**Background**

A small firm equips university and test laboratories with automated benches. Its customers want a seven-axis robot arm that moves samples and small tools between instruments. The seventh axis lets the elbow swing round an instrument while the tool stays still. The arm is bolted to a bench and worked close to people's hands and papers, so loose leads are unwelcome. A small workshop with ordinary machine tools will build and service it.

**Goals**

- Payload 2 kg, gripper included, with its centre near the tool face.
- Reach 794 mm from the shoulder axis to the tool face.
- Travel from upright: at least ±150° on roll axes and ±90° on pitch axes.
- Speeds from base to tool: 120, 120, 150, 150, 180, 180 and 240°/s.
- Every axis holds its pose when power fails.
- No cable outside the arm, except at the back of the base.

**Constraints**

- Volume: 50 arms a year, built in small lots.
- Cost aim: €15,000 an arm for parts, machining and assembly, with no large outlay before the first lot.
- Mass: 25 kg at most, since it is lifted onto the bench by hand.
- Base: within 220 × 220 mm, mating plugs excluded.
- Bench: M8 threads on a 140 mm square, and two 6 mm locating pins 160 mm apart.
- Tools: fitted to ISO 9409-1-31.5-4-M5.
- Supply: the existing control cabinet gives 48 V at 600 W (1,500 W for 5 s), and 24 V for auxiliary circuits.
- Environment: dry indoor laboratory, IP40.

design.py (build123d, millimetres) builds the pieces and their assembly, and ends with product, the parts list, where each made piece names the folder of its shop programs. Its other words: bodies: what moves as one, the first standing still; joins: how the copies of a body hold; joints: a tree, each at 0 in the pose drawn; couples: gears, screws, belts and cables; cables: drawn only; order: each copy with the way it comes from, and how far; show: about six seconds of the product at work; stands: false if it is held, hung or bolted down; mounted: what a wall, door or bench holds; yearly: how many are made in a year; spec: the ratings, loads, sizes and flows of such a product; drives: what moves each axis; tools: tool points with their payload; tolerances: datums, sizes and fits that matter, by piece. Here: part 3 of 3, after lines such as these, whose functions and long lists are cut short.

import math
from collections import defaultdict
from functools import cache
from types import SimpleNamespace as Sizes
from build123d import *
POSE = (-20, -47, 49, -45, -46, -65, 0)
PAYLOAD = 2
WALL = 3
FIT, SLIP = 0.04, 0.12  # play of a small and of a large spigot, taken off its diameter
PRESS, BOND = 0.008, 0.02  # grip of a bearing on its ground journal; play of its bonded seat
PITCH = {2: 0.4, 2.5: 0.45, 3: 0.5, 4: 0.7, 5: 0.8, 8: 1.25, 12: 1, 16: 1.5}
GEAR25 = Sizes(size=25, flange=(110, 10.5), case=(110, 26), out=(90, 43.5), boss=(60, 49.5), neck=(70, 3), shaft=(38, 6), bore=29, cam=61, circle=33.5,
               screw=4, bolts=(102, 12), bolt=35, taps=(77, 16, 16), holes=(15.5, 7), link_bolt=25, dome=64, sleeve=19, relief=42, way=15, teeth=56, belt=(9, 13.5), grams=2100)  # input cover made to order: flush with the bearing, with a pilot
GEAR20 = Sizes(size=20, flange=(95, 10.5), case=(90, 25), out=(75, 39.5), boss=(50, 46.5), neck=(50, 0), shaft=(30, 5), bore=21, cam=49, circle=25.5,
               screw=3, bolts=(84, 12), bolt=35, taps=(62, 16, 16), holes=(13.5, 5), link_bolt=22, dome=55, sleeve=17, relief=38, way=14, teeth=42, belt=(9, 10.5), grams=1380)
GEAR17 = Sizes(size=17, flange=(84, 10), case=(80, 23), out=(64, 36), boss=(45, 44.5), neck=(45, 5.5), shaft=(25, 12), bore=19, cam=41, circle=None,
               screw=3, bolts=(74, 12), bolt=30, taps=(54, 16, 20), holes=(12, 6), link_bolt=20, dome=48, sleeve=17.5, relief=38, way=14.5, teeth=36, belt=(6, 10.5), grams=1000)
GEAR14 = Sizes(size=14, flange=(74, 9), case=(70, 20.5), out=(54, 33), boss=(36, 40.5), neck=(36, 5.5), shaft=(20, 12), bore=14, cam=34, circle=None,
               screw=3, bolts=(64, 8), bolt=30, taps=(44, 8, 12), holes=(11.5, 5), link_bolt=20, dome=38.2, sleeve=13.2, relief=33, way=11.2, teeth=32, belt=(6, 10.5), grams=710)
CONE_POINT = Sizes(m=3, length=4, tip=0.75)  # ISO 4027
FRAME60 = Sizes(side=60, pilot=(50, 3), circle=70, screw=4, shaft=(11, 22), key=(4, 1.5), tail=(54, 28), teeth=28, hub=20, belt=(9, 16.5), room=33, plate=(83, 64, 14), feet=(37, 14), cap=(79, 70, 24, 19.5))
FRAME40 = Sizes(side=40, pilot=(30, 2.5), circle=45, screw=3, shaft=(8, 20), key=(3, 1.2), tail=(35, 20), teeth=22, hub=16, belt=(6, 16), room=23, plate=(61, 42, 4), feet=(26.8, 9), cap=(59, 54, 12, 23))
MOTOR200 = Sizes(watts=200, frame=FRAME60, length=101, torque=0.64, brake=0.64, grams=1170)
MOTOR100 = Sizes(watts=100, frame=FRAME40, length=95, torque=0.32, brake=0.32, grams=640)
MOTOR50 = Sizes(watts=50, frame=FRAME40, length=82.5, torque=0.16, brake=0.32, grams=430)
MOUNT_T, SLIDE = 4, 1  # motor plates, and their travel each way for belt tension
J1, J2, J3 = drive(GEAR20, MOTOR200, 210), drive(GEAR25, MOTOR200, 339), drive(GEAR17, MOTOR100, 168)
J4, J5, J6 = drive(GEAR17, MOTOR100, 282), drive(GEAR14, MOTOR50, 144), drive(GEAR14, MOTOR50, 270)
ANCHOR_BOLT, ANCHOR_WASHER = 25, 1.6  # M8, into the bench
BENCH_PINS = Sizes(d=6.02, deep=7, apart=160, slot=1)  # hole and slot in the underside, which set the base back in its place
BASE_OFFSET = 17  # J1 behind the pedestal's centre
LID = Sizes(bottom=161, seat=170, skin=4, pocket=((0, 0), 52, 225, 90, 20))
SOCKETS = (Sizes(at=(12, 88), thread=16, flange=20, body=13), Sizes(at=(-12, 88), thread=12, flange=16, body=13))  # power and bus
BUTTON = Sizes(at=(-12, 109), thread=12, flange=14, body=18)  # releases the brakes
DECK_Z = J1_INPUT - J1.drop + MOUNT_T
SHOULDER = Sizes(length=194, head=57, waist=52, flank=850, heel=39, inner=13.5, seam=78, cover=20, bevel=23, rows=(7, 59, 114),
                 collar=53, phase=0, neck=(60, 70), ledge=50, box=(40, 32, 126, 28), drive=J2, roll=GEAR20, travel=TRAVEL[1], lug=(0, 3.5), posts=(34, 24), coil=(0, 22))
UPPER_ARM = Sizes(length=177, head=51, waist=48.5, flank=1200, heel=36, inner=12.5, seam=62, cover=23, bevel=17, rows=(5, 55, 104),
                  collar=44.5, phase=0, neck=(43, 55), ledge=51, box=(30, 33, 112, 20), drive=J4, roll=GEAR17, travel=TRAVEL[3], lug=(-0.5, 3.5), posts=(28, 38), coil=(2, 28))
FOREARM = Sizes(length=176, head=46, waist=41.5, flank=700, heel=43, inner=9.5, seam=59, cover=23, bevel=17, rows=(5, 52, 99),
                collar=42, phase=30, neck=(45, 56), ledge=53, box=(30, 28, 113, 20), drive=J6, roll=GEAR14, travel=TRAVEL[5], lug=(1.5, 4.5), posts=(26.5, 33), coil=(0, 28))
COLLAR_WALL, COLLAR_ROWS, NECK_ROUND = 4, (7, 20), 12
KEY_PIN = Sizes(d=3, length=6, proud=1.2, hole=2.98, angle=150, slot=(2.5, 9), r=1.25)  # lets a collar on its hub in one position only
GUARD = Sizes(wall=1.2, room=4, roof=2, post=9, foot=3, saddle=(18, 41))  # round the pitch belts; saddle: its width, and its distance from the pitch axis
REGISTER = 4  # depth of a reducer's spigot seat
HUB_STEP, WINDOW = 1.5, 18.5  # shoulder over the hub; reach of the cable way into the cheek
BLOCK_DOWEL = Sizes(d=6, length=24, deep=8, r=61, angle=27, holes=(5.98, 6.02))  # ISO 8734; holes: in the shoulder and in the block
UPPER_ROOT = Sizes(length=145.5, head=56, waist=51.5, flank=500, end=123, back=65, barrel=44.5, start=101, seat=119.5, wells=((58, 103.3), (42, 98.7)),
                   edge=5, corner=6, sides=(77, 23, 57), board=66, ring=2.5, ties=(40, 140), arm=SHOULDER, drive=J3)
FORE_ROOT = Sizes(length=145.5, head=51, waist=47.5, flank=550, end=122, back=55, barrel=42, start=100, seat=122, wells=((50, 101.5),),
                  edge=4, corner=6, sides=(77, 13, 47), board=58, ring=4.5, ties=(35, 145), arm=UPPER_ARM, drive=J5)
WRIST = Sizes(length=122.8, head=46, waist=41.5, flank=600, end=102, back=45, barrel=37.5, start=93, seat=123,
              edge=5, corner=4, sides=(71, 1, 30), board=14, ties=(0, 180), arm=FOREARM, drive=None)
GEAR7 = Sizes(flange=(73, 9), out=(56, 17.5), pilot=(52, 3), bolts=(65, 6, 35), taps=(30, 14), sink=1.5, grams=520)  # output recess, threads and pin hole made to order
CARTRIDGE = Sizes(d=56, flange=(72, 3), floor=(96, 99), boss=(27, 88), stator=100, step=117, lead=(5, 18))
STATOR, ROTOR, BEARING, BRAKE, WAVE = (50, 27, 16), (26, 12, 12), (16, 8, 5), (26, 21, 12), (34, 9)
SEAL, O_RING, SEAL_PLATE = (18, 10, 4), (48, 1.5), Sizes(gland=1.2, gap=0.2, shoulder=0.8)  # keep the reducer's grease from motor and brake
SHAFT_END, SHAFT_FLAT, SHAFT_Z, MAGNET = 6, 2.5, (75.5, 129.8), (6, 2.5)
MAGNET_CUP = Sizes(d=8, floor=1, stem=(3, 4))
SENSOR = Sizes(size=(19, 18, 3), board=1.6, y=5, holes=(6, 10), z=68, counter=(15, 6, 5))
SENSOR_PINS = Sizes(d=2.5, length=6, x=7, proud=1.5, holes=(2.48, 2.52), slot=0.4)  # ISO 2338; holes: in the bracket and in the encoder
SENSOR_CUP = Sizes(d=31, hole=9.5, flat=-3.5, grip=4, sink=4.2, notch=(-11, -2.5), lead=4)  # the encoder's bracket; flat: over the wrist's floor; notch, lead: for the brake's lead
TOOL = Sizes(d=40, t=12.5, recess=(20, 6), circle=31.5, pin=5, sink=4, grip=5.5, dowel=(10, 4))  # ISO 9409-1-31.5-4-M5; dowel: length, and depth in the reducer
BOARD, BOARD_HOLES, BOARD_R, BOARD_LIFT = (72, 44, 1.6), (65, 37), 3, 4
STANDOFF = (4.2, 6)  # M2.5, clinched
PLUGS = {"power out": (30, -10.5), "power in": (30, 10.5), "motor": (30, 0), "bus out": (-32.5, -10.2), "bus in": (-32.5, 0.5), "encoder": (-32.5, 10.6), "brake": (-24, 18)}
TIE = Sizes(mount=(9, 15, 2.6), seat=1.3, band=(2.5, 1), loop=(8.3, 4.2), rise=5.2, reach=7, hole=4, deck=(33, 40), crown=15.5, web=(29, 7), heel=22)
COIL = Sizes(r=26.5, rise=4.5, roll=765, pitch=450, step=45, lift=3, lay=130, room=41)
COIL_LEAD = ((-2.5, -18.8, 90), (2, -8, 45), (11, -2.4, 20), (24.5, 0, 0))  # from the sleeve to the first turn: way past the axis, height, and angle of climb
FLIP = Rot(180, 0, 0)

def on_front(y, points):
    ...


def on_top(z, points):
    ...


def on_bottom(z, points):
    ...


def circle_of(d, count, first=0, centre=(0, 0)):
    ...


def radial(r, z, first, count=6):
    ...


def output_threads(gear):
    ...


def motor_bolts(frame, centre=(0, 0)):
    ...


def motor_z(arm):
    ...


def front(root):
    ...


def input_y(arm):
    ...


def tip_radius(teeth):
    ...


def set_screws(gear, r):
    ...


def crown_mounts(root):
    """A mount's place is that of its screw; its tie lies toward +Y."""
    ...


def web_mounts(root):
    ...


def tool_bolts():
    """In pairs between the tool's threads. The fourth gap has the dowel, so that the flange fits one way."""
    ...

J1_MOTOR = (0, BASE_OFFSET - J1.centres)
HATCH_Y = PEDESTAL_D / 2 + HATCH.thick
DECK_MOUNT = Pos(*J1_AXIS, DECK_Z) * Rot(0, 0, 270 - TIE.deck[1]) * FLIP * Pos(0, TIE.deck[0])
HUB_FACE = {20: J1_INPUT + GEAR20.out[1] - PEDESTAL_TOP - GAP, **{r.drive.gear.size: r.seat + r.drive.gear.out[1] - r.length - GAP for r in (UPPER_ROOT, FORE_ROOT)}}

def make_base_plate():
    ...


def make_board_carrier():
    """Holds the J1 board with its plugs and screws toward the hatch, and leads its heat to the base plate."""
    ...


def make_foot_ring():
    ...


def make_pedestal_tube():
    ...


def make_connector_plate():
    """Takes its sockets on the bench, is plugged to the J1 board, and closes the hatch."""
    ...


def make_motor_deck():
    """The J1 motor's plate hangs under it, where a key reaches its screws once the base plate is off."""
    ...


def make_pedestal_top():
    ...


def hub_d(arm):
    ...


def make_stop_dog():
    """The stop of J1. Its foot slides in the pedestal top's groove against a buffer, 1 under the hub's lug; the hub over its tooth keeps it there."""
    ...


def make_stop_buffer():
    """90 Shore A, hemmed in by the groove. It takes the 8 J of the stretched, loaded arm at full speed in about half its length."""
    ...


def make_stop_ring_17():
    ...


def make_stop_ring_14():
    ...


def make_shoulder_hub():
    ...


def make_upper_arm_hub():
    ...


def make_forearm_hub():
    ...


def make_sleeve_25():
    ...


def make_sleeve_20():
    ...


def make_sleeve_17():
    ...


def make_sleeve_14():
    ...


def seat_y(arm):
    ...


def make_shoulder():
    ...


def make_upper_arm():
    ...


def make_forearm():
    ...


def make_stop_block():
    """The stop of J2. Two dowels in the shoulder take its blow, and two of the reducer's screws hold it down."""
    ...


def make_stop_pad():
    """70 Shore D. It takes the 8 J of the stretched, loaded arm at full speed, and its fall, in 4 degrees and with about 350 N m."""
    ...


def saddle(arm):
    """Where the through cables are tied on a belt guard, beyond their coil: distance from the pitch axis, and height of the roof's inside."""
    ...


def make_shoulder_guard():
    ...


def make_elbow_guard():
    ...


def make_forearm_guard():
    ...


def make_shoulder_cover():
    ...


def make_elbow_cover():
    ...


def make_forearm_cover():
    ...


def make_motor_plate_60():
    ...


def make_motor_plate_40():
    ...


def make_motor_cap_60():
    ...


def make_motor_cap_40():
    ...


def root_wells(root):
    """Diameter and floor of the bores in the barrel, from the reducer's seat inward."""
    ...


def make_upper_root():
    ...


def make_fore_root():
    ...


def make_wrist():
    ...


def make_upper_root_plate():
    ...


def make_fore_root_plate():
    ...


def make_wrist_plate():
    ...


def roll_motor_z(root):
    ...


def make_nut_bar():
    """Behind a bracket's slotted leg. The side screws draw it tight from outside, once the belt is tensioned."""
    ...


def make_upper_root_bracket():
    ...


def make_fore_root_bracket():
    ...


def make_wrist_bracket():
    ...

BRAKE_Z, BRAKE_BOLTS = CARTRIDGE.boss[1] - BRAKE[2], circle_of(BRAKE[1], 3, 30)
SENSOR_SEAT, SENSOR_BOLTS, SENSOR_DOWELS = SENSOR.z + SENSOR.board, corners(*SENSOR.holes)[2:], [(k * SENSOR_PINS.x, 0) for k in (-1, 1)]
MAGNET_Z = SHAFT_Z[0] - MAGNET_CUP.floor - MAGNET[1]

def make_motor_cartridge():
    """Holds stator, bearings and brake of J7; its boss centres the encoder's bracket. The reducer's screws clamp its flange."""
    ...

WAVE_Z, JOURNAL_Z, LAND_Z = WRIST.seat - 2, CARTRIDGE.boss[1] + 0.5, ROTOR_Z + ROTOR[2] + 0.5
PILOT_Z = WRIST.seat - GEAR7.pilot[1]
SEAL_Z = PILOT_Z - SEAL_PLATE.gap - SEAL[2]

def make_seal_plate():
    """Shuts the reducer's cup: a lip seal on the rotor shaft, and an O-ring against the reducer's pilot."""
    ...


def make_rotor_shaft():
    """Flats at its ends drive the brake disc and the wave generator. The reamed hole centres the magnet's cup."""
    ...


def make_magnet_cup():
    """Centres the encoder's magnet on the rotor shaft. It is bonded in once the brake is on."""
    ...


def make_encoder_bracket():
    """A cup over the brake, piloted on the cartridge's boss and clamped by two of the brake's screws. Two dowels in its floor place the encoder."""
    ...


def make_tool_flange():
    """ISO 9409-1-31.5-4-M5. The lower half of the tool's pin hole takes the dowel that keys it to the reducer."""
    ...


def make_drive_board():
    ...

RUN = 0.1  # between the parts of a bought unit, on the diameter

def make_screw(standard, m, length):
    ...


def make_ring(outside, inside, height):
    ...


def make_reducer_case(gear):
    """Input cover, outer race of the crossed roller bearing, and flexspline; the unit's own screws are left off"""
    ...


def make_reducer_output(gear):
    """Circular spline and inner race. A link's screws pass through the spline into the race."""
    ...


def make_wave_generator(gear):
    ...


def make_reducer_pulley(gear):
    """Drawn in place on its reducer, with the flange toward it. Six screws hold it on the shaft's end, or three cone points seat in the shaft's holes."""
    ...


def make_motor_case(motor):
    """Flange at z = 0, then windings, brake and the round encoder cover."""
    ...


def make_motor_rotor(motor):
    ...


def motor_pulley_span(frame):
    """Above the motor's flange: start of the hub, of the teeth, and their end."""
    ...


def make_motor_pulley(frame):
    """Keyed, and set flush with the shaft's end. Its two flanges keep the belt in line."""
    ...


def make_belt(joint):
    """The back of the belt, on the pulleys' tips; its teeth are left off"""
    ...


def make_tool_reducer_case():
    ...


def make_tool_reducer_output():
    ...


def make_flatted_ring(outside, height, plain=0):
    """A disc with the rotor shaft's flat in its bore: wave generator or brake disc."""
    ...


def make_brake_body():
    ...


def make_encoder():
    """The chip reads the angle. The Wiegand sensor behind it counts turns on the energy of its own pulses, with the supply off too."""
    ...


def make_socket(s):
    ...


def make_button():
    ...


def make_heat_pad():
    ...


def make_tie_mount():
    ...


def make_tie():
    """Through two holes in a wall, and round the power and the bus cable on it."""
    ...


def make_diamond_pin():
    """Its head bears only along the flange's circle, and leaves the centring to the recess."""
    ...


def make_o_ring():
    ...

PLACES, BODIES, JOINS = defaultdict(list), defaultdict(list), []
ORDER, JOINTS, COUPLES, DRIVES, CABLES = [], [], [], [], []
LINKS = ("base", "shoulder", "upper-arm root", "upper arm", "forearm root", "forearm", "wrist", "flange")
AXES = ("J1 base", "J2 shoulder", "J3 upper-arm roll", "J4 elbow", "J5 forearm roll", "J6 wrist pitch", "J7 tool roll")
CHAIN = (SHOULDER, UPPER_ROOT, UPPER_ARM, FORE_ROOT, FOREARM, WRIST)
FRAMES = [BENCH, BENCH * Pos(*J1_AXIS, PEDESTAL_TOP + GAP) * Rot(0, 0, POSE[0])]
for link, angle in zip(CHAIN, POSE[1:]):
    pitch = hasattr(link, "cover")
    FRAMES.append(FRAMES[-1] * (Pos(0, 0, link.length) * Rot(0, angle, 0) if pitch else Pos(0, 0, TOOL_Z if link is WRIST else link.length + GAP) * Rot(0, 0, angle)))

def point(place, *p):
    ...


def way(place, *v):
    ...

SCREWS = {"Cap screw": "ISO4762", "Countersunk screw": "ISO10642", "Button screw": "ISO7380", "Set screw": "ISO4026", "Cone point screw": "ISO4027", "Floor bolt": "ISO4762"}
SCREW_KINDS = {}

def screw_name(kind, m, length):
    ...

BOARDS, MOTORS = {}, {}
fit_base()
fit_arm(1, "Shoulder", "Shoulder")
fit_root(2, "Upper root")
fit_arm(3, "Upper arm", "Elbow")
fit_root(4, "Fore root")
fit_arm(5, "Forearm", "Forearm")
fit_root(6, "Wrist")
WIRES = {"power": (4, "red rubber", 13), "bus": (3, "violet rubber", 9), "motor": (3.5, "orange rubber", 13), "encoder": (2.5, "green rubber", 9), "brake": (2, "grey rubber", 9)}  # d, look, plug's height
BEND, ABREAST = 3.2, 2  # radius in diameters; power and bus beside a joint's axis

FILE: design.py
TORSION_CABLES = {"power": "torsion-rated robot cable, +-360 deg/m, twisted pair AWG 16, fine-stranded, FEP",
                  "bus": "torsion-rated robot cable, +-360 deg/m, 6 x AWG 26, fine-stranded, FEP"}


def on_link(k, *points):
    """Link, point and heading. A corner has no heading; a place on a coil has its Z."""
    return [(k, (FRAMES[k] * p).position, way(FRAMES[k] * p)) if isinstance(p, Location) else (k, Vector(point(FRAMES[k], *p)), None) for p in points]


def plug(k, name):
    """Where a lead leaves its plug on the board of link k, in that link."""
    return tuple((FRAMES[k].inverse() * BOARDS[k] * Pos(*PLUGS[name], BOARD[2] + WIRES[name.split()[0]][2])).position)


def cable(kind, route):
    """Straight runs from corner to corner, with a bend at each, and through the places of a coil."""
    d, finish, _ = WIRES[kind]
    runs = [(b - a).normalized() for (_, a, _), (_, b, _) in zip(route, route[1:])]
    stations = [(*route[0][:2], runs[0])]
    for (k, corner, heading), before, after in zip(route[1:], runs, runs[1:]):
        reach = BEND * d * math.tan(math.radians(before.get_angle(after)) / 2)
        stations += [(k, corner, heading)] if heading else [(k, corner - before * reach, before), (k, corner + after * reach, after)]
    stations.append((*route[-1][:2], runs[-1]))
    CABLES.append({"d": d, "finish": finish, "through": [[LINKS[k], [round(v, 2) for v in at], [round(v, 4) for v in along]] for k, at, along in stations]})
    if kind in TORSION_CABLES:
        CABLES[-1]["bought"] = TORSION_CABLES[kind]


def on_turn(r, sweep, z, climb=0):
    """A place so many degrees clockwise round Z; its own Z is the cable's heading."""
    return Rot(0, 0, -sweep) * Pos(r, 0, z) * Rot(90 - climb, 0, 0)


def coil(sweep, rise, beside):
    """Out of a sleeve on Z, by a half circle to the coil's radius, and clockwise round to +X. It winds up and opens like a clock spring as the joint turns."""
    r, half = COIL.r + beside, COIL.r / 2 + beside
    centre, climb = Rot(0, 0, sweep) * Pos(COIL.r / 2, 0), math.degrees(math.atan(rise / (math.tau * r)))
    return [*(centre * on_turn(half, 180 + math.degrees(run / half), z, angle) for run, z, angle in COIL_LEAD),
            *(on_turn(r, turned - sweep, rise * turned / 360, climb if turned else 0) for turned in range(0, sweep + 1, COIL.step))]


def collar_coil(arm, low, beside):
    """Over the hub of a roll joint. A second half circle leads back to the axis, and up the window to the heel's shelf at the height low."""
    (y, z), top = arm.coil, COIL.rise * COIL.roll / 360
    half, shelf = COIL.r / 2 + beside, WINDOW + arm.inner
    lift, length = low - z - top, math.pi / 2 * half + y + shelf
    places = coil(COIL.roll, COIL.rise, beside)
    for turned in range(COIL.step, 181, COIL.step):
        wave = math.pi * math.radians(max(0, turned - 90)) * half / length
        climb = math.degrees(math.atan(math.pi / 2 * lift / length * math.sin(wave)))
        places.append(Pos(COIL.r / 2, 0) * on_turn(half, turned, top + lift * (1 - math.cos(wave)) / 2, climb))
    return [*(Pos(0, y, z) * Rot(0, 0, 180) * place for place in places), *on_front(-shelf, [(beside, low)])]


def cover_coil(arm, crest, beside):
    """On the belt guard of a pitch joint: from the tie on its saddle, at the height crest, by a counter-bend into the coil and on into the sleeve, where the two change sides."""
    along, roof = saddle(arm)
    bend = (along**2 - COIL.r**2) / (2 * COIL.r)
    first = input_y(arm) + roof - GUARD.wall - COIL.lift - COIL.rise * COIL.pitch / 360
    frame = on_front(first, [(0, arm.length)])[0] * Rot(0, 0, -math.degrees(math.atan(along / bend)))
    sleeve = on_turn(beside, -COIL.pitch - 90, COIL_LEAD[0][1] - COIL.lay / 4, 90 + math.degrees(math.atan(math.tau * beside / COIL.lay)))
    return [Pos(beside, crest, arm.length - along), *(frame * place * FLIP for place in reversed([sleeve, *coil(COIL.pitch, -COIL.rise, beside)]))]


def tied(mount, *along, beside=0):
    """Corners in line with a mount's tie."""
    return [point(mount, beside, TIE.reach + a, TIE.rise) for a in along]


def off_axis(root, beyond):
    """Power and bus out of the pitch axis, each through its tie on the crown."""
    apart = ABREAST / math.cos(math.radians(root.ties[0]))
    return [tied(mount, apart - TIE.crown - TIE.reach, a) for mount, a in zip(crown_mounts(root), beyond)]


def terminal(s, x=0):
    return s.at[0] + x, HATCH_Y - s.body, s.at[1]


def base_routes():
    """From the sockets to the board, round the carrier to the motor, and under the deck into the axis."""
    p, y, flange, half = {name: plug(0, name) for name in PLUGS}, J1_MOTOR[1], DECK_Z - MOUNT_T, FRAME60.side / 2
    deck = lambda a: tied(DECK_MOUNT, 16, -TIE.deck[0] - TIE.reach, beside=a)
    return {"power in": [terminal(SOCKETS[0]), (12, 58, 88), (30, 40, 87.5), p["power in"]],
            "bus in": [terminal(SOCKETS[1], 2), (-10, 53, 88), (-32.5, 36, 97.5), p["bus in"]],
            "power out": [p["power out"], (30, 48, 104), (-10, 48, 100), (-42, 54, 80), *deck(-ABREAST)],
            "bus out": [p["bus out"], (-58, 32, 95), *deck(ABREAST)],
            "motor": [p["motor"], (52, 30, 98), (52, y + 10, 98), (half, y + 10, 98)],
            "encoder": [p["encoder"], (-48, 26, 80), (-48, y, flange - 86), (-FRAME60.tail[0] / 2, y, flange - 86)],
            "brake": [p["brake"], (-42, 24, 72), (-42, y + 10, flange - 62), (-half, y + 10, flange - 62)]}


def arm_routes(k):
    """Through the coil in the collar and under the motor to the cover; outside the belt guard, over its saddle and through the coil on it into the pitch axis."""
    arm, p = CHAIN[k - 1], {name: plug(k, name) for name in PLUGS}
    frame, motor, (along, roof) = arm.drive.frame, motor_z(arm), saddle(arm)
    low, belly, rear, wide = arm.heel + WALL + TIE.loop[1] / 2, motor - frame.side / 2, arm.box[1] - 7, arm.waist - 14
    crest = input_y(arm) + roof - WALL - TIE.loop[1] / 2
    lane = lambda name, x, drop: [p[name], (-x, p[name][1], p[name][2] - drop), (-x, -arm.seam + 4, low)]
    heel = lambda a: [*collar_coil(arm, low, a), (a, -arm.inner - TIE.heel - 7, low)]
    hood = lambda a: [(a, crest, arm.length - along - 9), *cover_coil(arm, crest, a)]
    return {"power in": [*heel(ABREAST), p["power in"]],
            "bus in": [*heel(-ABREAST), *lane("bus in", wide - 10, 28)[::-1]],
            "power out": [p["power out"], (wide - 5, p["power out"][1], motor - 15), (wide - 5, crest, p["bus out"][2]), *hood(ABREAST)],
            "bus out": [p["bus out"], *hood(-ABREAST)],
            "motor": [p["motor"], (9, -arm.inner - TIE.heel, p["motor"][2]), (9, -arm.inner - 8, p["motor"][2]), (9, -arm.inner + 3, belly)],
            "encoder": [*lane("encoder", wide, 3), (-19, -arm.inner - 12, low), (-19, rear - 15, low), (-8, rear - 2, belly)],
            "brake": [*lane("brake", wide - 4, 8), (-15.5, -arm.inner - 12, low), (-15.5, rear - 25, low), (-8, rear - 12, belly)]}


def root_routes(k):
    """From the crown to the board, and through the ties under the bracket into the roll axis."""
    root, p = CHAIN[k - 1], {name: plug(k, name) for name in PLUGS}
    half, y, flange, motor = FRAME40.side / 2, root.drive.centres, roll_motor_z(root), root.drive.motor
    tail, far, (power, bus), (right, left) = flange - motor.length + 10, root.sides[1] + 20, off_axis(root, (12, 12)), web_mounts(root)
    turned = lambda a: point(Rot(0, 0, POSE[k]), a, 0, flange - TIE.rise)
    return {"power in": [*power, p["power in"]],
            "bus in": [*bus, (-38, 14, root.board - 15), p["bus in"]],
            "power out": [p["power out"], (30, far, flange - 48), *tied(right, -20, 9), turned(ABREAST)],
            "bus out": [p["bus out"], (-30, far, flange - 34), *tied(left, -20, 8), turned(-ABREAST)],
            "motor": [p["motor"], (36, y - 8, flange - 50), (half, y + 3, flange - 50)],
            "encoder": [p["encoder"], (-32, y, tail + 6), (-FRAME40.tail[0] / 2, y, tail)],
            "brake": [p["brake"], (-32, y + 5, tail + 20), (-half, y + 5, tail + 20)]}


def wrist_routes(k):
    """From the crown to the board on the back plate, and on through the bracket's opening."""
    p, y, (power, bus) = {name: plug(k, name) for name in PLUGS}, CARTRIDGE.lead[1], off_axis(WRIST, (15, 12))
    return {"power in": [*power, (30, 20, 28), p["power in"]],
            "bus in": [*bus, (-28, 22, -22), p["bus in"]],
            "motor": [p["motor"], (0, 23, SENSOR.z + 4), (0, y, 88), (0, y, CARTRIDGE.stator)],
            "encoder": [p["encoder"], (-15, 24, 0), (0, SENSOR.holes[1], 45), (0, SENSOR.holes[1], SENSOR.z)],
            "brake": [p["brake"], (-20, 24, 20), (*SENSOR_CUP.notch, 45), (*SENSOR_CUP.notch, BRAKE_Z)]}


ROUTES = [base_routes(), *(arm_routes(k) if k % 2 else root_routes(k) for k in range(1, 6)), wrist_routes(6)]
for k, route in enumerate(ROUTES):
    for kind in ("power", "bus"):
        cable(kind, (on_link(k - 1, *ROUTES[k - 1][kind + " out"]) if k else []) + on_link(k, *route[kind + " in"]))
    for kind in ("motor", "encoder", "brake"):
        cable(kind, on_link(k, *route[kind]))
for x in (-4, -1.5):
    ends = terminal(BUTTON, x), terminal(SOCKETS[1], x)
    cable("brake", on_link(0, ends[0], *((a, ends[0][1] - 7, z) for a, _, z in ends), ends[1]))


def copies(piece, part):
    return [place * part for place in PLACES[piece]]


def screw_copies(kind, m, length):
    return copies(screw_name(kind, m, length), make_screw(SCREWS[kind], m, length))


if __name__ == "__main__":
    assembly = Compound(children=[
        *copies("Base plate", make_base_plate()),  # Base plate
        *copies("Foot ring", make_foot_ring()),  # Foot ring
        *copies("Pedestal tube", make_pedestal_tube()),  # Pedestal tube
        *copies("Motor deck", make_motor_deck()),  # Motor deck
        *copies("Pedestal top", make_pedestal_top()),  # Pedestal top
        *copies("Shoulder hub", make_shoulder_hub()),  # Shoulder hub
        *copies("Shoulder", make_shoulder()),  # Shoulder
        *copies("Shoulder cover", make_shoulder_cover()),  # Shoulder cover
        *copies("Upper root", make_upper_root()),  # Upper root
        *copies("Upper root bracket", make_upper_root_bracket()),  # Upper root bracket
        *copies("Upper root plate", make_upper_root_plate()),  # Upper root plate
        *copies("Upper arm hub", make_upper_arm_hub()),  # Upper arm hub
        *copies("Upper arm", make_upper_arm()),  # Upper arm
        *copies("Elbow cover", make_elbow_cover()),  # Elbow cover
        *copies("Fore root", make_fore_root()),  # Fore root
        *copies("Fore root bracket", make_fore_root_bracket()),  # Fore root bracket
        *copies("Fore root plate", make_fore_root_plate()),  # Fore root plate
        *copies("Forearm hub", make_forearm_hub()),  # Forearm hub
        *copies("Forearm", make_forearm()),  # Forearm
        *copies("Forearm cover", make_forearm_cover()),  # Forearm cover
        *copies("Wrist", make_wrist()),  # Wrist
        *copies("Wrist bracket", make_wrist_bracket()),  # Wrist bracket
        *copies("Encoder bracket", make_encoder_bracket()),  # Encoder bracket
        *copies("Magnet cup", make_magnet_cup()),  # Magnet cup
        *copies("Wrist plate", make_wrist_plate()),  # Wrist plate
        *copies("Motor cartridge", make_motor_cartridge()),  # Motor cartridge
        *copies("Rotor shaft", make_rotor_shaft()),  # Rotor shaft
        *copies("Tool flange", make_tool_flange()),  # Tool flange
        *copies("Motor plate 60", make_motor_plate_60()),  # Motor plate 60
        *copies("Motor plate 40", make_motor_plate_40()),  # Motor plate 40
        *copies("Motor cap 60", make_motor_cap_60()),  # Motor cap 60
        *copies("Motor cap 40", make_motor_cap_40()),  # Motor cap 40
        *copies("Board carrier", make_board_carrier()),  # Board carrier
        *copies("Connector plate", make_connector_plate()),  # Connector plate
        *copies("Stop dog", make_stop_dog()),  # Stop dog
        *copies("Stop buffer", make_stop_buffer()),  # Stop buffer
        *copies("Stop block", make_stop_block()),  # Stop block
        *copies("Stop pad", make_stop_pad()),  # Stop pad
        *copies("Stop ring 17", make_stop_ring_17()),  # Stop ring 17
        *copies("Stop ring 14", make_stop_ring_14()),  # Stop ring 14
        *copies("Nut bar", make_nut_bar()),  # Nut bar
        *copies("Seal plate", make_seal_plate()),  # Seal plate
        *copies("Shoulder belt guard", make_shoulder_guard()),  # Shoulder belt guard
        *copies("Elbow belt guard", make_elbow_guard()),  # Elbow belt guard
        *copies("Forearm belt guard", make_forearm_guard()),  # Forearm belt guard
        *copies("Cable sleeve 25", make_sleeve_25()),  # Cable sleeve 25
        *copies("Cable sleeve 20", make_sleeve_20()),  # Cable sleeve 20
        *copies("Cable sleeve 17", make_sleeve_17()),  # Cable sleeve 17
        *copies("Cable sleeve 14", make_sleeve_14()),  # Cable sleeve 14
        *copies("Drive board", make_drive_board()),  # Drive board
        *copies("Reducer 25 case", make_reducer_case(GEAR25)),  # Reducer 25 case
        *copies("Reducer 25 output", make_reducer_output(GEAR25)),  # Reducer 25 output
        *copies("Wave generator 25", make_wave_generator(GEAR25)),  # Wave generator 25
        *copies("Reducer 20 case", make_reducer_case(GEAR20)),  # Reducer 20 case
        *copies("Reducer 20 output", make_reducer_output(GEAR20)),  # Reducer 20 output
        *copies("Wave generator 20", make_wave_generator(GEAR20)),  # Wave generator 20
        *copies("Reducer 17 case", make_reducer_case(GEAR17)),  # Reducer 17 case
        *copies("Reducer 17 output", make_reducer_output(GEAR17)),  # Reducer 17 output
        *copies("Wave generator 17", make_wave_generator(GEAR17)),  # Wave generator 17
        *copies("Reducer 14 case", make_reducer_case(GEAR14)),  # Reducer 14 case
        *copies("Reducer 14 output", make_reducer_output(GEAR14)),  # Reducer 14 output
        *copies("Wave generator 14", make_wave_generator(GEAR14)),  # Wave generator 14
        *copies("Motor 200 W case", make_motor_case(MOTOR200)),  # Motor 200 W case
        *copies("Motor 200 W rotor", make_motor_rotor(MOTOR200)),  # Motor 200 W rotor
        *copies("Motor 100 W case", make_motor_case(MOTOR100)),  # Motor 100 W case
        *copies("Motor 100 W rotor", make_motor_rotor(MOTOR100)),  # Motor 100 W rotor
        *copies("Motor 50 W case", make_motor_case(MOTOR50)),  # Motor 50 W case
        *copies("Motor 50 W rotor", make_motor_rotor(MOTOR50)),  # Motor 50 W rotor
        *copies("Reducer pulley 25", make_reducer_pulley(GEAR25)),  # Reducer pulley 25
        *copies("Reducer pulley 20", make_reducer_pulley(GEAR20)),  # Reducer pulley 20
        *copies("Reducer pulley 17", make_reducer_pulley(GEAR17)),  # Reducer pulley 17
        *copies("Reducer pulley 14", make_reducer_pulley(GEAR14)),  # Reducer pulley 14
        *copies("Motor pulley 28", make_motor_pulley(FRAME60)),  # Motor pulley 28
        *copies("Motor pulley 22", make_motor_pulley(FRAME40)),  # Motor pulley 22
        *copies("Belt 210", make_belt(J1)),  # Belt 210
        *copies("Belt 339", make_belt(J2)),  # Belt 339
        *copies("Belt 168", make_belt(J3)),  # Belt 168
        *copies("Belt 282", make_belt(J4)),  # Belt 282
        *copies("Belt 144", make_belt(J5)),  # Belt 144
        *copies("Belt 270", make_belt(J6)),  # Belt 270
        *copies("Tool reducer case", make_tool_reducer_case()),  # Tool reducer case
        *copies("Tool reducer output", make_tool_reducer_output()),  # Tool reducer output
        *copies("Tool wave generator", make_flatted_ring(*WAVE, 1)),  # Tool wave generator
        *copies("J7 stator", make_ring(STATOR[0] - FIT, *STATOR[1:])),  # J7 stator
        *copies("J7 rotor", make_ring(*ROTOR)),  # J7 rotor
        *copies("Bearing 688 outer ring", make_ring(BEARING[0], 10.6 + RUN, BEARING[2])),  # Bearing 688 outer ring
        *copies("Bearing 688 inner ring", make_ring(10.6, *BEARING[1:])),  # Bearing 688 inner ring
        *copies("J7 brake body", make_brake_body()),  # J7 brake body
        *copies("J7 brake disc", make_flatted_ring(17, 3)),  # J7 brake disc
        *copies("Encoder magnet", make_ring(MAGNET[0], 0, MAGNET[1])),  # Encoder magnet
        *copies("J7 encoder", make_encoder()),  # J7 encoder
        *copies("Power socket", make_socket(SOCKETS[0])),  # Power socket
        *copies("Bus socket", make_socket(SOCKETS[1])),  # Bus socket
        *copies("Thermal pad", make_heat_pad()),  # Thermal pad
        *copies("Standoff M2.5", make_ring(STANDOFF[0], 2.5, STANDOFF[1])),  # Standoff M2.5
        *copies("Brake release button", make_button()),  # Brake release button
        *copies("Shaft seal", make_ring(*SEAL)),  # Shaft seal
        *copies("O-ring", make_o_ring()),  # O-ring
        *copies("Key pin", make_ring(KEY_PIN.d, 0, KEY_PIN.length)),  # Key pin
        *copies("Block dowel", make_ring(BLOCK_DOWEL.d, 0, BLOCK_DOWEL.length)),  # Block dowel
        *copies("Encoder dowel", make_ring(SENSOR_PINS.d, 0, SENSOR_PINS.length)),  # Encoder dowel
        *copies("Flange dowel", make_diamond_pin()),  # Flange dowel
        *copies("Cable tie", make_tie()),  # Cable tie
        *copies("Cable tie mount", make_tie_mount()),  # Cable tie mount
        *copies("Washer M3", make_ring(7, 3.2, 0.5)),  # Washer M3
        *copies("Washer M8", make_ring(16, 8.4, ANCHOR_WASHER)),  # Washer M8
        *screw_copies("Floor bolt", 8, ANCHOR_BOLT),  # Floor bolt M8x25
        *screw_copies("Cap screw", 2, 5),  # Cap screw M2x5, thread lock
        *screw_copies("Cap screw", 2, 16),  # Cap screw M2x16, thread lock
        *screw_copies("Cap screw", 2, 20),  # Cap screw M2x20, thread lock
        *screw_copies("Cap screw", 2.5, 5),  # Cap screw M2.5x5, thread lock
        *screw_copies("Cap screw", 3, 6),  # Cap screw M3x6, thread lock
        *screw_copies("Cap screw", 3, 8),  # Cap screw M3x8, thread lock
        *screw_copies("Cap screw", 3, 10),  # Cap screw M3x10, thread lock
        *screw_copies("Cap screw", 3, 20),  # Cap screw M3x20, thread lock
        *screw_copies("Cap screw", 3, 22),  # Cap screw M3x22, thread lock
        *screw_copies("Cap screw", 3, 30),  # Cap screw M3x30, thread lock
        *screw_copies("Cap screw", 3, 35),  # Cap screw M3x35, thread lock
        *screw_copies("Cap screw", 4, 10),  # Cap screw M4x10, thread lock
        *screw_copies("Cap screw", 4, 20),  # Cap screw M4x20, thread lock
        *screw_copies("Cap screw", 4, 25),  # Cap screw M4x25, thread lock
        *screw_copies("Cap screw", 4, 35),  # Cap screw M4x35, thread lock
        *screw_copies("Cap screw", 4, 45),  # Cap screw M4x45, thread lock
        *screw_copies("Button screw", 3, 6),  # Button screw M3x6, thread lock
        *screw_copies("Button screw", 3, 8),  # Button screw M3x8, thread lock
        *screw_copies("Countersunk screw", 3, 10),  # Countersunk screw M3x10, thread lock
        *screw_copies("Countersunk screw", 3, 30),  # Countersunk screw M3x30, thread lock
        *screw_copies("Countersunk screw", 4, 10),  # Countersunk screw M4x10, thread lock
        *screw_copies("Countersunk screw", 5, 16),  # Countersunk screw M5x16, thread lock
        *screw_copies("Set screw", 3, 4),  # Set screw M3x4, thread lock
        *screw_copies("Cone point screw", 3, 4),  # Cone point screw M3x4, thread lock
    ])


def made(folder, material="aluminium 6061-T6", finish="anodised aluminium"):
    return {"folder": folder, "material": material, "finish": finish}


def bought(name, material, finish, grams=None, threads=None):
    return {"bought": name, "material": material, "finish": finish, **({"grams": round(grams, 1)} if grams else {}), **({"threads": threads} if threads else {})}


def threads(places, m, depth, male=False):
    return [{"male": male, "d": m, "pitch": PITCH[m], "from": point(place, 0, 0, 0), "to": point(place, 0, 0, -depth)} for place in places]


def reducer_pieces(gear):
    name, tip = f"hollow shaft strain wave reducer, size {gear.size}, 100:1, sealed, with crossed roller output bearing", tip_radius(gear.teeth)
    shaft = threads(on_bottom(-gear.shaft[1], circle_of(gear.circle, 6)), 3, 5.5) if gear.circle else None
    across = None if gear.circle else threads(set_screws(gear, tip), CONE_POINT.m, tip - gear.shaft[0] / 2)
    pulley = f"timing pulley HTD 3M, hobbed, {gear.teeth} teeth, one flange, for {gear.belt[0]} mm belt, bored {gear.shaft[0]} and drilled to order"
    return {f"Reducer {gear.size} case": bought(name, "steel", "steel", 0.5 * gear.grams),
            f"Reducer {gear.size} output": bought(name, "steel", "steel", 0.38 * gear.grams, threads(output_threads(gear), gear.screw, gear.holes[1])),
            f"Wave generator {gear.size}": bought(name, "steel", "steel", 0.12 * gear.grams, shaft),
            f"Reducer pulley {gear.size}": bought(pulley, "aluminium", "aluminium", threads=across)}


def motor_pieces(motor):
    f = motor.frame
    name = (f"servo motor 48 V {motor.watts} W, {motor.torque} N m, 3000 rpm (6000 max), {f.side} frame with tapped flange, shaft {f.shaft[0]} x {f.shaft[1]} with key, "
            f"with batteryless multi-turn 17-bit absolute encoder and spring brake {motor.brake} N m")
    return {f"Motor {motor.watts} W case": bought(name, "aluminium", "black paint", 0.82 * motor.grams, threads(on_top(0, motor_bolts(f)), f.screw, 7)),
            f"Motor {motor.watts} W rotor": bought(name, "steel", "steel", 0.18 * motor.grams)}


def motor_pulley(f):
    hole = threads(radial(f.hub / 2, motor_pulley_span(f)[0] + 3, 0, 1), 3, (f.hub - f.shaft[0]) / 2)
    return bought(f"timing pulley HTD 3M, {f.teeth} teeth, two flanges, for {f.belt[0]} mm belt, bore {f.shaft[0]} with keyway", "aluminium", "aluminium", threads=hole)


def screw_piece(standard, m, length):
    """At the reducers they are high-tensile, tightened to 2 N m (M3) and 4.5 N m (M4), and hold the momentary torque by friction."""
    if standard == "ISO4027":
        return bought(f"set screw with cone point, ISO 4027 M{m}x{length}", "steel", "blackened steel", threads=threads([Pos()], m, length - 1, male=True))
    if m >= 3 and length >= (10 if standard == "ISO4762" else 30):
        return {"bought": f"{standard} M{m}x{length} {12.9 if standard == 'ISO4762' else 10.9}", "finish": "blackened steel"}
    if (standard, m) == ("ISO10642", 3):  # bright zinc flake; tightened crosswise to 1.7 N m at the collars, which they hold on the hubs by friction
        return {"bought": f"{standard} M{m}x{length} 10.9", "finish": "zinc steel"}
    return {"bought": f"{standard} M{m}x{length}", "finish": "stainless steel"}


SEAM_DEPTHS = "ISO 2768-fH"  # holds the depths of seat, hub and collar, which set the running seams, to 0.1


def fits(*features, general="ISO 2768-mK"):
    return {"general": general, "features": [{"at": list(at), "size": size} for at, size in features]}


def seat_point(arm):
    gear = arm.drive.gear
    return (gear.neck[0] / 2, input_y(arm) - 2, arm.length) if arm is SHOULDER else (gear.case[0] / 2, seat_y(arm) - REGISTER / 2, arm.length)


def well_point(root):
    d, z = root_wells(root)[0 if root.drive else 1]
    return d / 2, 0, z + 5


ARMS, ROOTS = {"Shoulder": SHOULDER, "Upper arm": UPPER_ARM, "Forearm": FOREARM}, {"Upper root": UPPER_ROOT, "Fore root": FORE_ROOT, "Wrist": WRIST}
TOOL_REDUCER = "strain wave reducer, cup type, size 14, 100:1, sealed, with crossed roller output bearing"
TOOL_MOTOR = "frameless brushless motor 48 V 30 W, wound to give 0.1 N m up to 4000 rpm at 48 V, 50 x 16"
FLOOR_BOLTS = [f"Floor bolt M8x25-{k + 1}" for k in range(4)]
TOOL_BRAKE = "spring-applied brake 24 V 3 W, 0.1 N m"

product = {
    "name": "Seven-axis robot arm",
    "yearly": 50,
    "pieces": {
        "Base plate": made("base_plate"),
        "Foot ring": made("foot_ring"),
        "Pedestal tube": made("pedestal_tube"),
        "Motor deck": made("motor_deck"),
        "Pedestal top": made("pedestal_top"),
        "Shoulder hub": made("shoulder_hub"),
        "Shoulder": made("shoulder"),
        "Shoulder cover": made("shoulder_cover"),
        "Upper root": made("upper_root"),
        "Upper root bracket": made("upper_root_bracket"),
        "Upper root plate": made("upper_root_plate", "aluminium 5052-H32"),

        "Upper arm hub": made("upper_arm_hub"),
        "Upper arm": made("upper_arm"),
        "Elbow cover": made("elbow_cover"),
        "Fore root": made("fore_root"),
        "Fore root bracket": made("fore_root_bracket"),
        "Fore root plate": made("fore_root_plate", "aluminium 5052-H32"),
        "Forearm hub": made("forearm_hub"),
        "Forearm": made("forearm"),
        "Forearm cover": made("forearm_cover"),
        "Wrist": made("wrist"),
        "Wrist bracket": made("wrist_bracket"),
        "Encoder bracket": made("encoder_bracket"),
        "Magnet cup": made("magnet_cup", "brass C360", "brass"),
        "Wrist plate": made("wrist_plate", "aluminium 5052-H32"),
        "Motor cartridge": made("motor_cartridge"),
        "Rotor shaft": made("rotor_shaft", "stainless steel 303", "stainless steel"),
        "Tool flange": made("tool_flange", "stainless steel 303", "stainless steel"),
        "Motor plate 60": made("motor_plate_60"),
        "Motor plate 40": made("motor_plate_40"),
        "Motor cap 60": made("motor_cap_60", "PA12", "black plastic"),
        "Motor cap 40": made("motor_cap_40", "PA12", "black plastic"),
        "Board carrier": made("board_carrier"),
        "Connector plate": made("connector_plate"),
        "Stop dog": made("stop_dog", "alloy steel 42CrMo4", "blackened steel"),
        "Stop buffer": made("stop_buffer", "rubber NBR", "black rubber"),
        "Stop block": made("stop_block"),
        "Stop pad": made("stop_pad", "TPU", "black rubber"),
        "Stop ring 17": made("stop_ring_17", "alloy steel 42CrMo4", "blackened steel"),
        "Stop ring 14": made("stop_ring_14", "alloy steel 42CrMo4", "blackened steel"),
        "Nut bar": made("nut_bar", "stainless steel 304", "stainless steel"),
        "Seal plate": made("seal_plate"),
        "Shoulder belt guard": made("shoulder_guard", "PA12", "black plastic"),
        "Elbow belt guard": made("elbow_guard", "PA12", "black plastic"),
        "Forearm belt guard": made("forearm_guard", "PA12", "black plastic"),
        "Cable sleeve 25": made("sleeve_25", "acetal (POM)", "white plastic"),
        "Cable sleeve 20": made("sleeve_20", "acetal (POM)", "white plastic"),
        "Cable sleeve 17": made("sleeve_17", "acetal (POM)", "white plastic"),
        "Cable sleeve 14": made("sleeve_14", "acetal (POM)", "white plastic"),
        "Drive board": made("drive_board", "FR4", "green"),
        **reducer_pieces(GEAR25), **reducer_pieces(GEAR20), **reducer_pieces(GEAR17), **reducer_pieces(GEAR14),
        **motor_pieces(MOTOR200), **motor_pieces(MOTOR100), **motor_pieces(MOTOR50),
        **{f"Motor pulley {f.teeth}": motor_pulley(f) for f in (FRAME60, FRAME40)},
        **{f"Belt {j.belt}": bought(f"toothed belt HTD {j.belt}-3M-{j.gear.belt[0]}, 3 mm pitch, glass cord", "rubber CR", "black rubber") for j in (J1, J2, J3, J4, J5, J6)},
        "Tool reducer case": bought(TOOL_REDUCER, "steel", "blackened steel", 0.5 * GEAR7.grams),
        "Tool reducer output": bought(TOOL_REDUCER, "steel", "steel", 0.4 * GEAR7.grams, threads(on_top(GEAR7.out[1] - TOOL.sink, tool_bolts()), 3, 5.3)),
        "Tool wave generator": bought(TOOL_REDUCER, "steel", "steel", 0.1 * GEAR7.grams),
        "J7 stator": bought(TOOL_MOTOR, "steel", "copper", 85),
        "J7 rotor": bought(TOOL_MOTOR, "steel", "steel", 35),
        "Bearing 688 outer ring": {"bought": "BEARING 688"},
        "Bearing 688 inner ring": {"bought": "BEARING 688"},
        "J7 brake body": bought(TOOL_BRAKE, "steel", "zinc steel", 32),
        "J7 brake disc": bought(TOOL_BRAKE, "steel", "dark grey plastic", 3),
        "Encoder magnet": {"bought": "MAGNET 6x2.5"},  # magnetised across its diameter
        "J7 encoder": bought("batteryless multi-turn magnetic absolute encoder kit, 17-bit, Wiegand turn counter, 5 V, RS-485, with dowel hole and slot", "FR4", "green plastic", 4),
        "Power socket": bought("panel socket M16, keyed, 48 V 16 A with earth", "brass", "nickel", 30, threads([Pos()], 16, 13, male=True)),
        "Bus socket": bought("panel socket M12, A-coded, 8 poles of 2 A: CAN with its 0 V, 24 V logic, 24 V brakes on two poles, release button", "brass", "nickel", 16, threads([Pos()], 12, 13, male=True)),
        "Thermal pad": bought("self-adhesive thermal gap pad 22 x 22 x 4.5, 3 W/mK", "silicone", "light blue rubber", 5),  # drawn as pressed, 4 thick
        "Standoff M2.5": {"bought": "STANDOFF M2.5x6"},
        "Brake release button": bought("push button M12, recessed, momentary, normally open, 24 V 3 A", "stainless steel", "stainless steel", 10, threads([Pos()], BUTTON.thread, 13, male=True)),
        "Shaft seal": bought("rotary shaft seal 10 x 18 x 4, FKM, springless lip", "rubber FKM", "black rubber", 2),
        "O-ring": {"bought": "ORING 48x1.5", "material": "rubber NBR"},
        "Key pin": {"bought": "ISO2338 3x6"},
        "Block dowel": bought("dowel pin ISO 8734 6 x 24, hardened, m6", "steel", "steel"),
        "Encoder dowel": {"bought": "ISO2338 2.5x6"},
        "Flange dowel": bought("diamond locating pin 5 x 10, hardened, head g6, press-in shank", "steel", "steel"),
        "Cable tie": bought("cable tie 2.5 mm", "PA6", "white plastic"),
        "Cable tie mount": bought("screw-on cable tie mount 9 x 15 for M3, with a 2.5 mm tie", "PA6", "white plastic"),
        "Washer M3": {"bought": "ISO7089 M3"},
        "Washer M8": {"bought": "ISO7089 M8", "finish": "stainless steel"},
        **{name: screw_piece(*kind) for name, kind in SCREW_KINDS.items()},
    },
    "bodies": dict(BODIES),
    "joins": JOINS,
    "joints": JOINTS,
    "couples": COUPLES,
    # Stretched level with its payload, J2 holds 59 N m, 69% of its rating: 0.64 N m x 2 x 101 x 0.67.
    # A stop is ramped by the drives. If they fail, the brakes alone put about 105 N m on J1 and 140 N m on J2, with the gears' friction at 0.67:
    # within the reducers' peak 107 and 157, and their momentary 191 and 369. J2's brake holds 129 N m.
    # Zeros are apart from the stops: J1, J3 and J5 by a 6 mm gauge pin in the groove across the seam, J2, J4 and J6 by a 4 mm one through the root's floor
    # with its back plate off, J7 by the flange's pin hole.
    "drives": DRIVES,
    "tools": [{"on": "Tool flange-1", "at": point(FRAMES[7], 0, 0, TOOL.t), "payload_kg": PAYLOAD}],
    # Supplies, all from the cabinet and on from board to board:
    #   Drives: 48 V, 600 W and 1500 W for 5 s, behind an electronic breaker (16 A steady, 32 A for 2 s); power socket, twisted pair AWG 16 FEP, XT30. Its minus is the return of boards and brakes.
    #     Each bridge has a 10 A fuse. The braking resistor stays on the arm's side of the contactor. The socket's shell earths the pedestal.
    #   Logic: 24 V, fused at 1 A; bus socket and bus cable. Each board makes 12 V (gates), 5 V 0.15 A (encoder) and 3.3 V 0.1 A (controller) from it or from the 48 V.
    #   Brakes: 24 V, 2.1 A with all seven lifted, fused at 3.15 A; on two poles of 2 A in each plug and two cores of the bus cable (6 x AWG 26 FEP).
    # Stop button (category 1): the cabinet's safety relay has the drives ramp down in 0.3 s. After 0.4 s its delayed contacts open both the 48 V contactor
    #   and the brake rail, so all spring brakes close whatever the boards do.
    # Brake release button: while it is held, the cabinet's relay feeds the brake rail with the drives dead, and the axis chosen on the pendant lifts its brake.
    # Bus: CAN, isolated on each board and fed from the logic rail, with a 0 V core of its own; a jumper on the last board closes its 120 ohm end.
    # Axis n has board n, in the link before it: J1 in the pedestal, J2, J4, J6 in the covers, J3, J5 in the roots, J7 in the wrist.
    #   Motor: three-phase bridge and 10 A plug, orange lead. Rated, and limited at the joint's peak torque to:
    #     J1, J2 5.5 and 9.1 A; J3, J4 2.8 and 5.5 A; J5, J6 1.5 and 3.5 A; J7 1 and 3 A.
    #   Encoder: RS-485 input, green lead. Brake: 0.5 A fuse and low-side switch with read-back, 24 V 0.3 A, grey lead. There is no fan and no other sensor.
    # Power and bus are torsion-rated, +-360 deg/m. Between the two ties of each joint they lie in a loose coil round its axis, heat-set on a mandrel and greased:
    #   in the collar over J1, J3 and J5, and on the belt guard of J2, J4 and J6. They are tied untwisted, with the arm upright, and nothing is tied to a coil. The coils are drawn at rest
    # Each lead ends in the mate of its board's plug, and those at a cover are 100 longer, so that it can be laid aside; plugs and slack are left off
    "cables": CABLES,
    "order": ORDER,
    "show": [{"move": dict(zip(AXES, angles)), "seconds": seconds} for angles, seconds in (
        ((0, -12, -49, -15, 46, 2, 0), 1.0), ((50, 25, -49, -25, 46, -15, 60), 1.1), ((125, -8, -49, -20, 46, 3, 175), 1.3),
        ((140, 60, -120, 85, 140, 120, -60), 1.6), ((0, 0, 0, 0, 0, 0, 0), 1.6))],
    "tolerances": {
        "Tool flange": {"general": "ISO 2768-fH", "datums": [[TOOL.d / 2 - 2, 0, 0], [TOOL.d / 2, 0, TOOL.t / 2]],
                        "features": [{"at": [TOOL.d / 2, 0, TOOL.t / 2], "size": [-0.015, 0.01]}, {"at": [TOOL.recess[0] / 2, 0, TOOL.t - 2], "size": "H7"}, {"at": [TOOL.circle / 2, 0, TOOL.t / 2], "size": "H7", "position": 0.1}]},
        "Rotor shaft": {"general": "ISO 2768-fH", "datums": [[BEARING[1] / 2 + 0.5, 0, CARTRIDGE.floor[1]], [BEARING[1] / 2, 0, JOURNAL_Z + BEARING[2]]],
                        "features": [{"at": [BEARING[1] / 2, 0, JOURNAL_Z + BEARING[2]], "size": [-0.006, 0.001]}, {"at": [0, 0, SHAFT_Z[0] + 2], "size": "H7", "position": 0.04}]},
        "Magnet cup": fits(((0, 0, MAGNET_Z + 1), "H8"), (((MAGNET_CUP.stem[0] - BOND) / 2, 0, SHAFT_Z[0] + 2), "h8")),
        "Encoder bracket": {"general": "ISO 2768-fH", "datums": [[0, 8, BRAKE_Z], [0, CARTRIDGE.boss[0] / 2, CARTRIDGE.boss[1] + 3]],
                            "features": [{"at": [0, CARTRIDGE.boss[0] / 2, CARTRIDGE.boss[1] + 3], "size": "H7"}, *({"at": [*p, SENSOR_SEAT + 2], "position": 0.05} for p in SENSOR_DOWELS)]},
        "Base plate": fits((((BENCH_PINS.apart + BENCH_PINS.d) / 2, 0, 3), "H7"), ((-(BENCH_PINS.apart + BENCH_PINS.slot + BENCH_PINS.d) / 2, 0, 3), "H7")),
        "Pedestal top": fits(((GEAR20.case[0] / 2, BASE_OFFSET, LID.seat - 3), "H7"), general=SEAM_DEPTHS),
        **{name: fits((seat_point(arm), "H7"), ((0, arm.collar - COLLAR_WALL, 13), "H7"), general=SEAM_DEPTHS) for name, arm in ARMS.items()},
        **{f"{name} hub": fits(((0, hub_d(arm) / 2, 13), "js7"), ((arm.roll.boss[0] / 2, 0, HUB_FACE[arm.roll.size] + 3), "H7"), general=SEAM_DEPTHS) for name, arm in ARMS.items()},
        **{name: fits(((root.arm.drive.gear.boss[0] / 2, 3 - front(root), 0), "H7"), (well_point(root), "H7"), general=SEAM_DEPTHS) for name, root in ROOTS.items()},
        "Motor cartridge": fits((((BEARING[0] + BOND) / 2, 0, CARTRIDGE.floor[1] - BEARING[2]), "H7"), ((GEAR7.pilot[0] / 2, 0, PILOT_Z), "H7"),
                                (((CARTRIDGE.boss[0] - FIT / 2) / 2, 0, CARTRIDGE.boss[1] + 3), "h7")),
        "Seal plate": fits(((SEAL[0] / 2, 0, SEAL_Z + 2), "H8")),
    },
    "stands": False,
    "mounted": ["Base plate-1", *FLOOR_BOLTS],
    "spec": {"grams": 22000, "volts": 48, "watts": 600, "ip": 40, "mates": [["Tool flange-1", "PCD 31.5"]]},
}
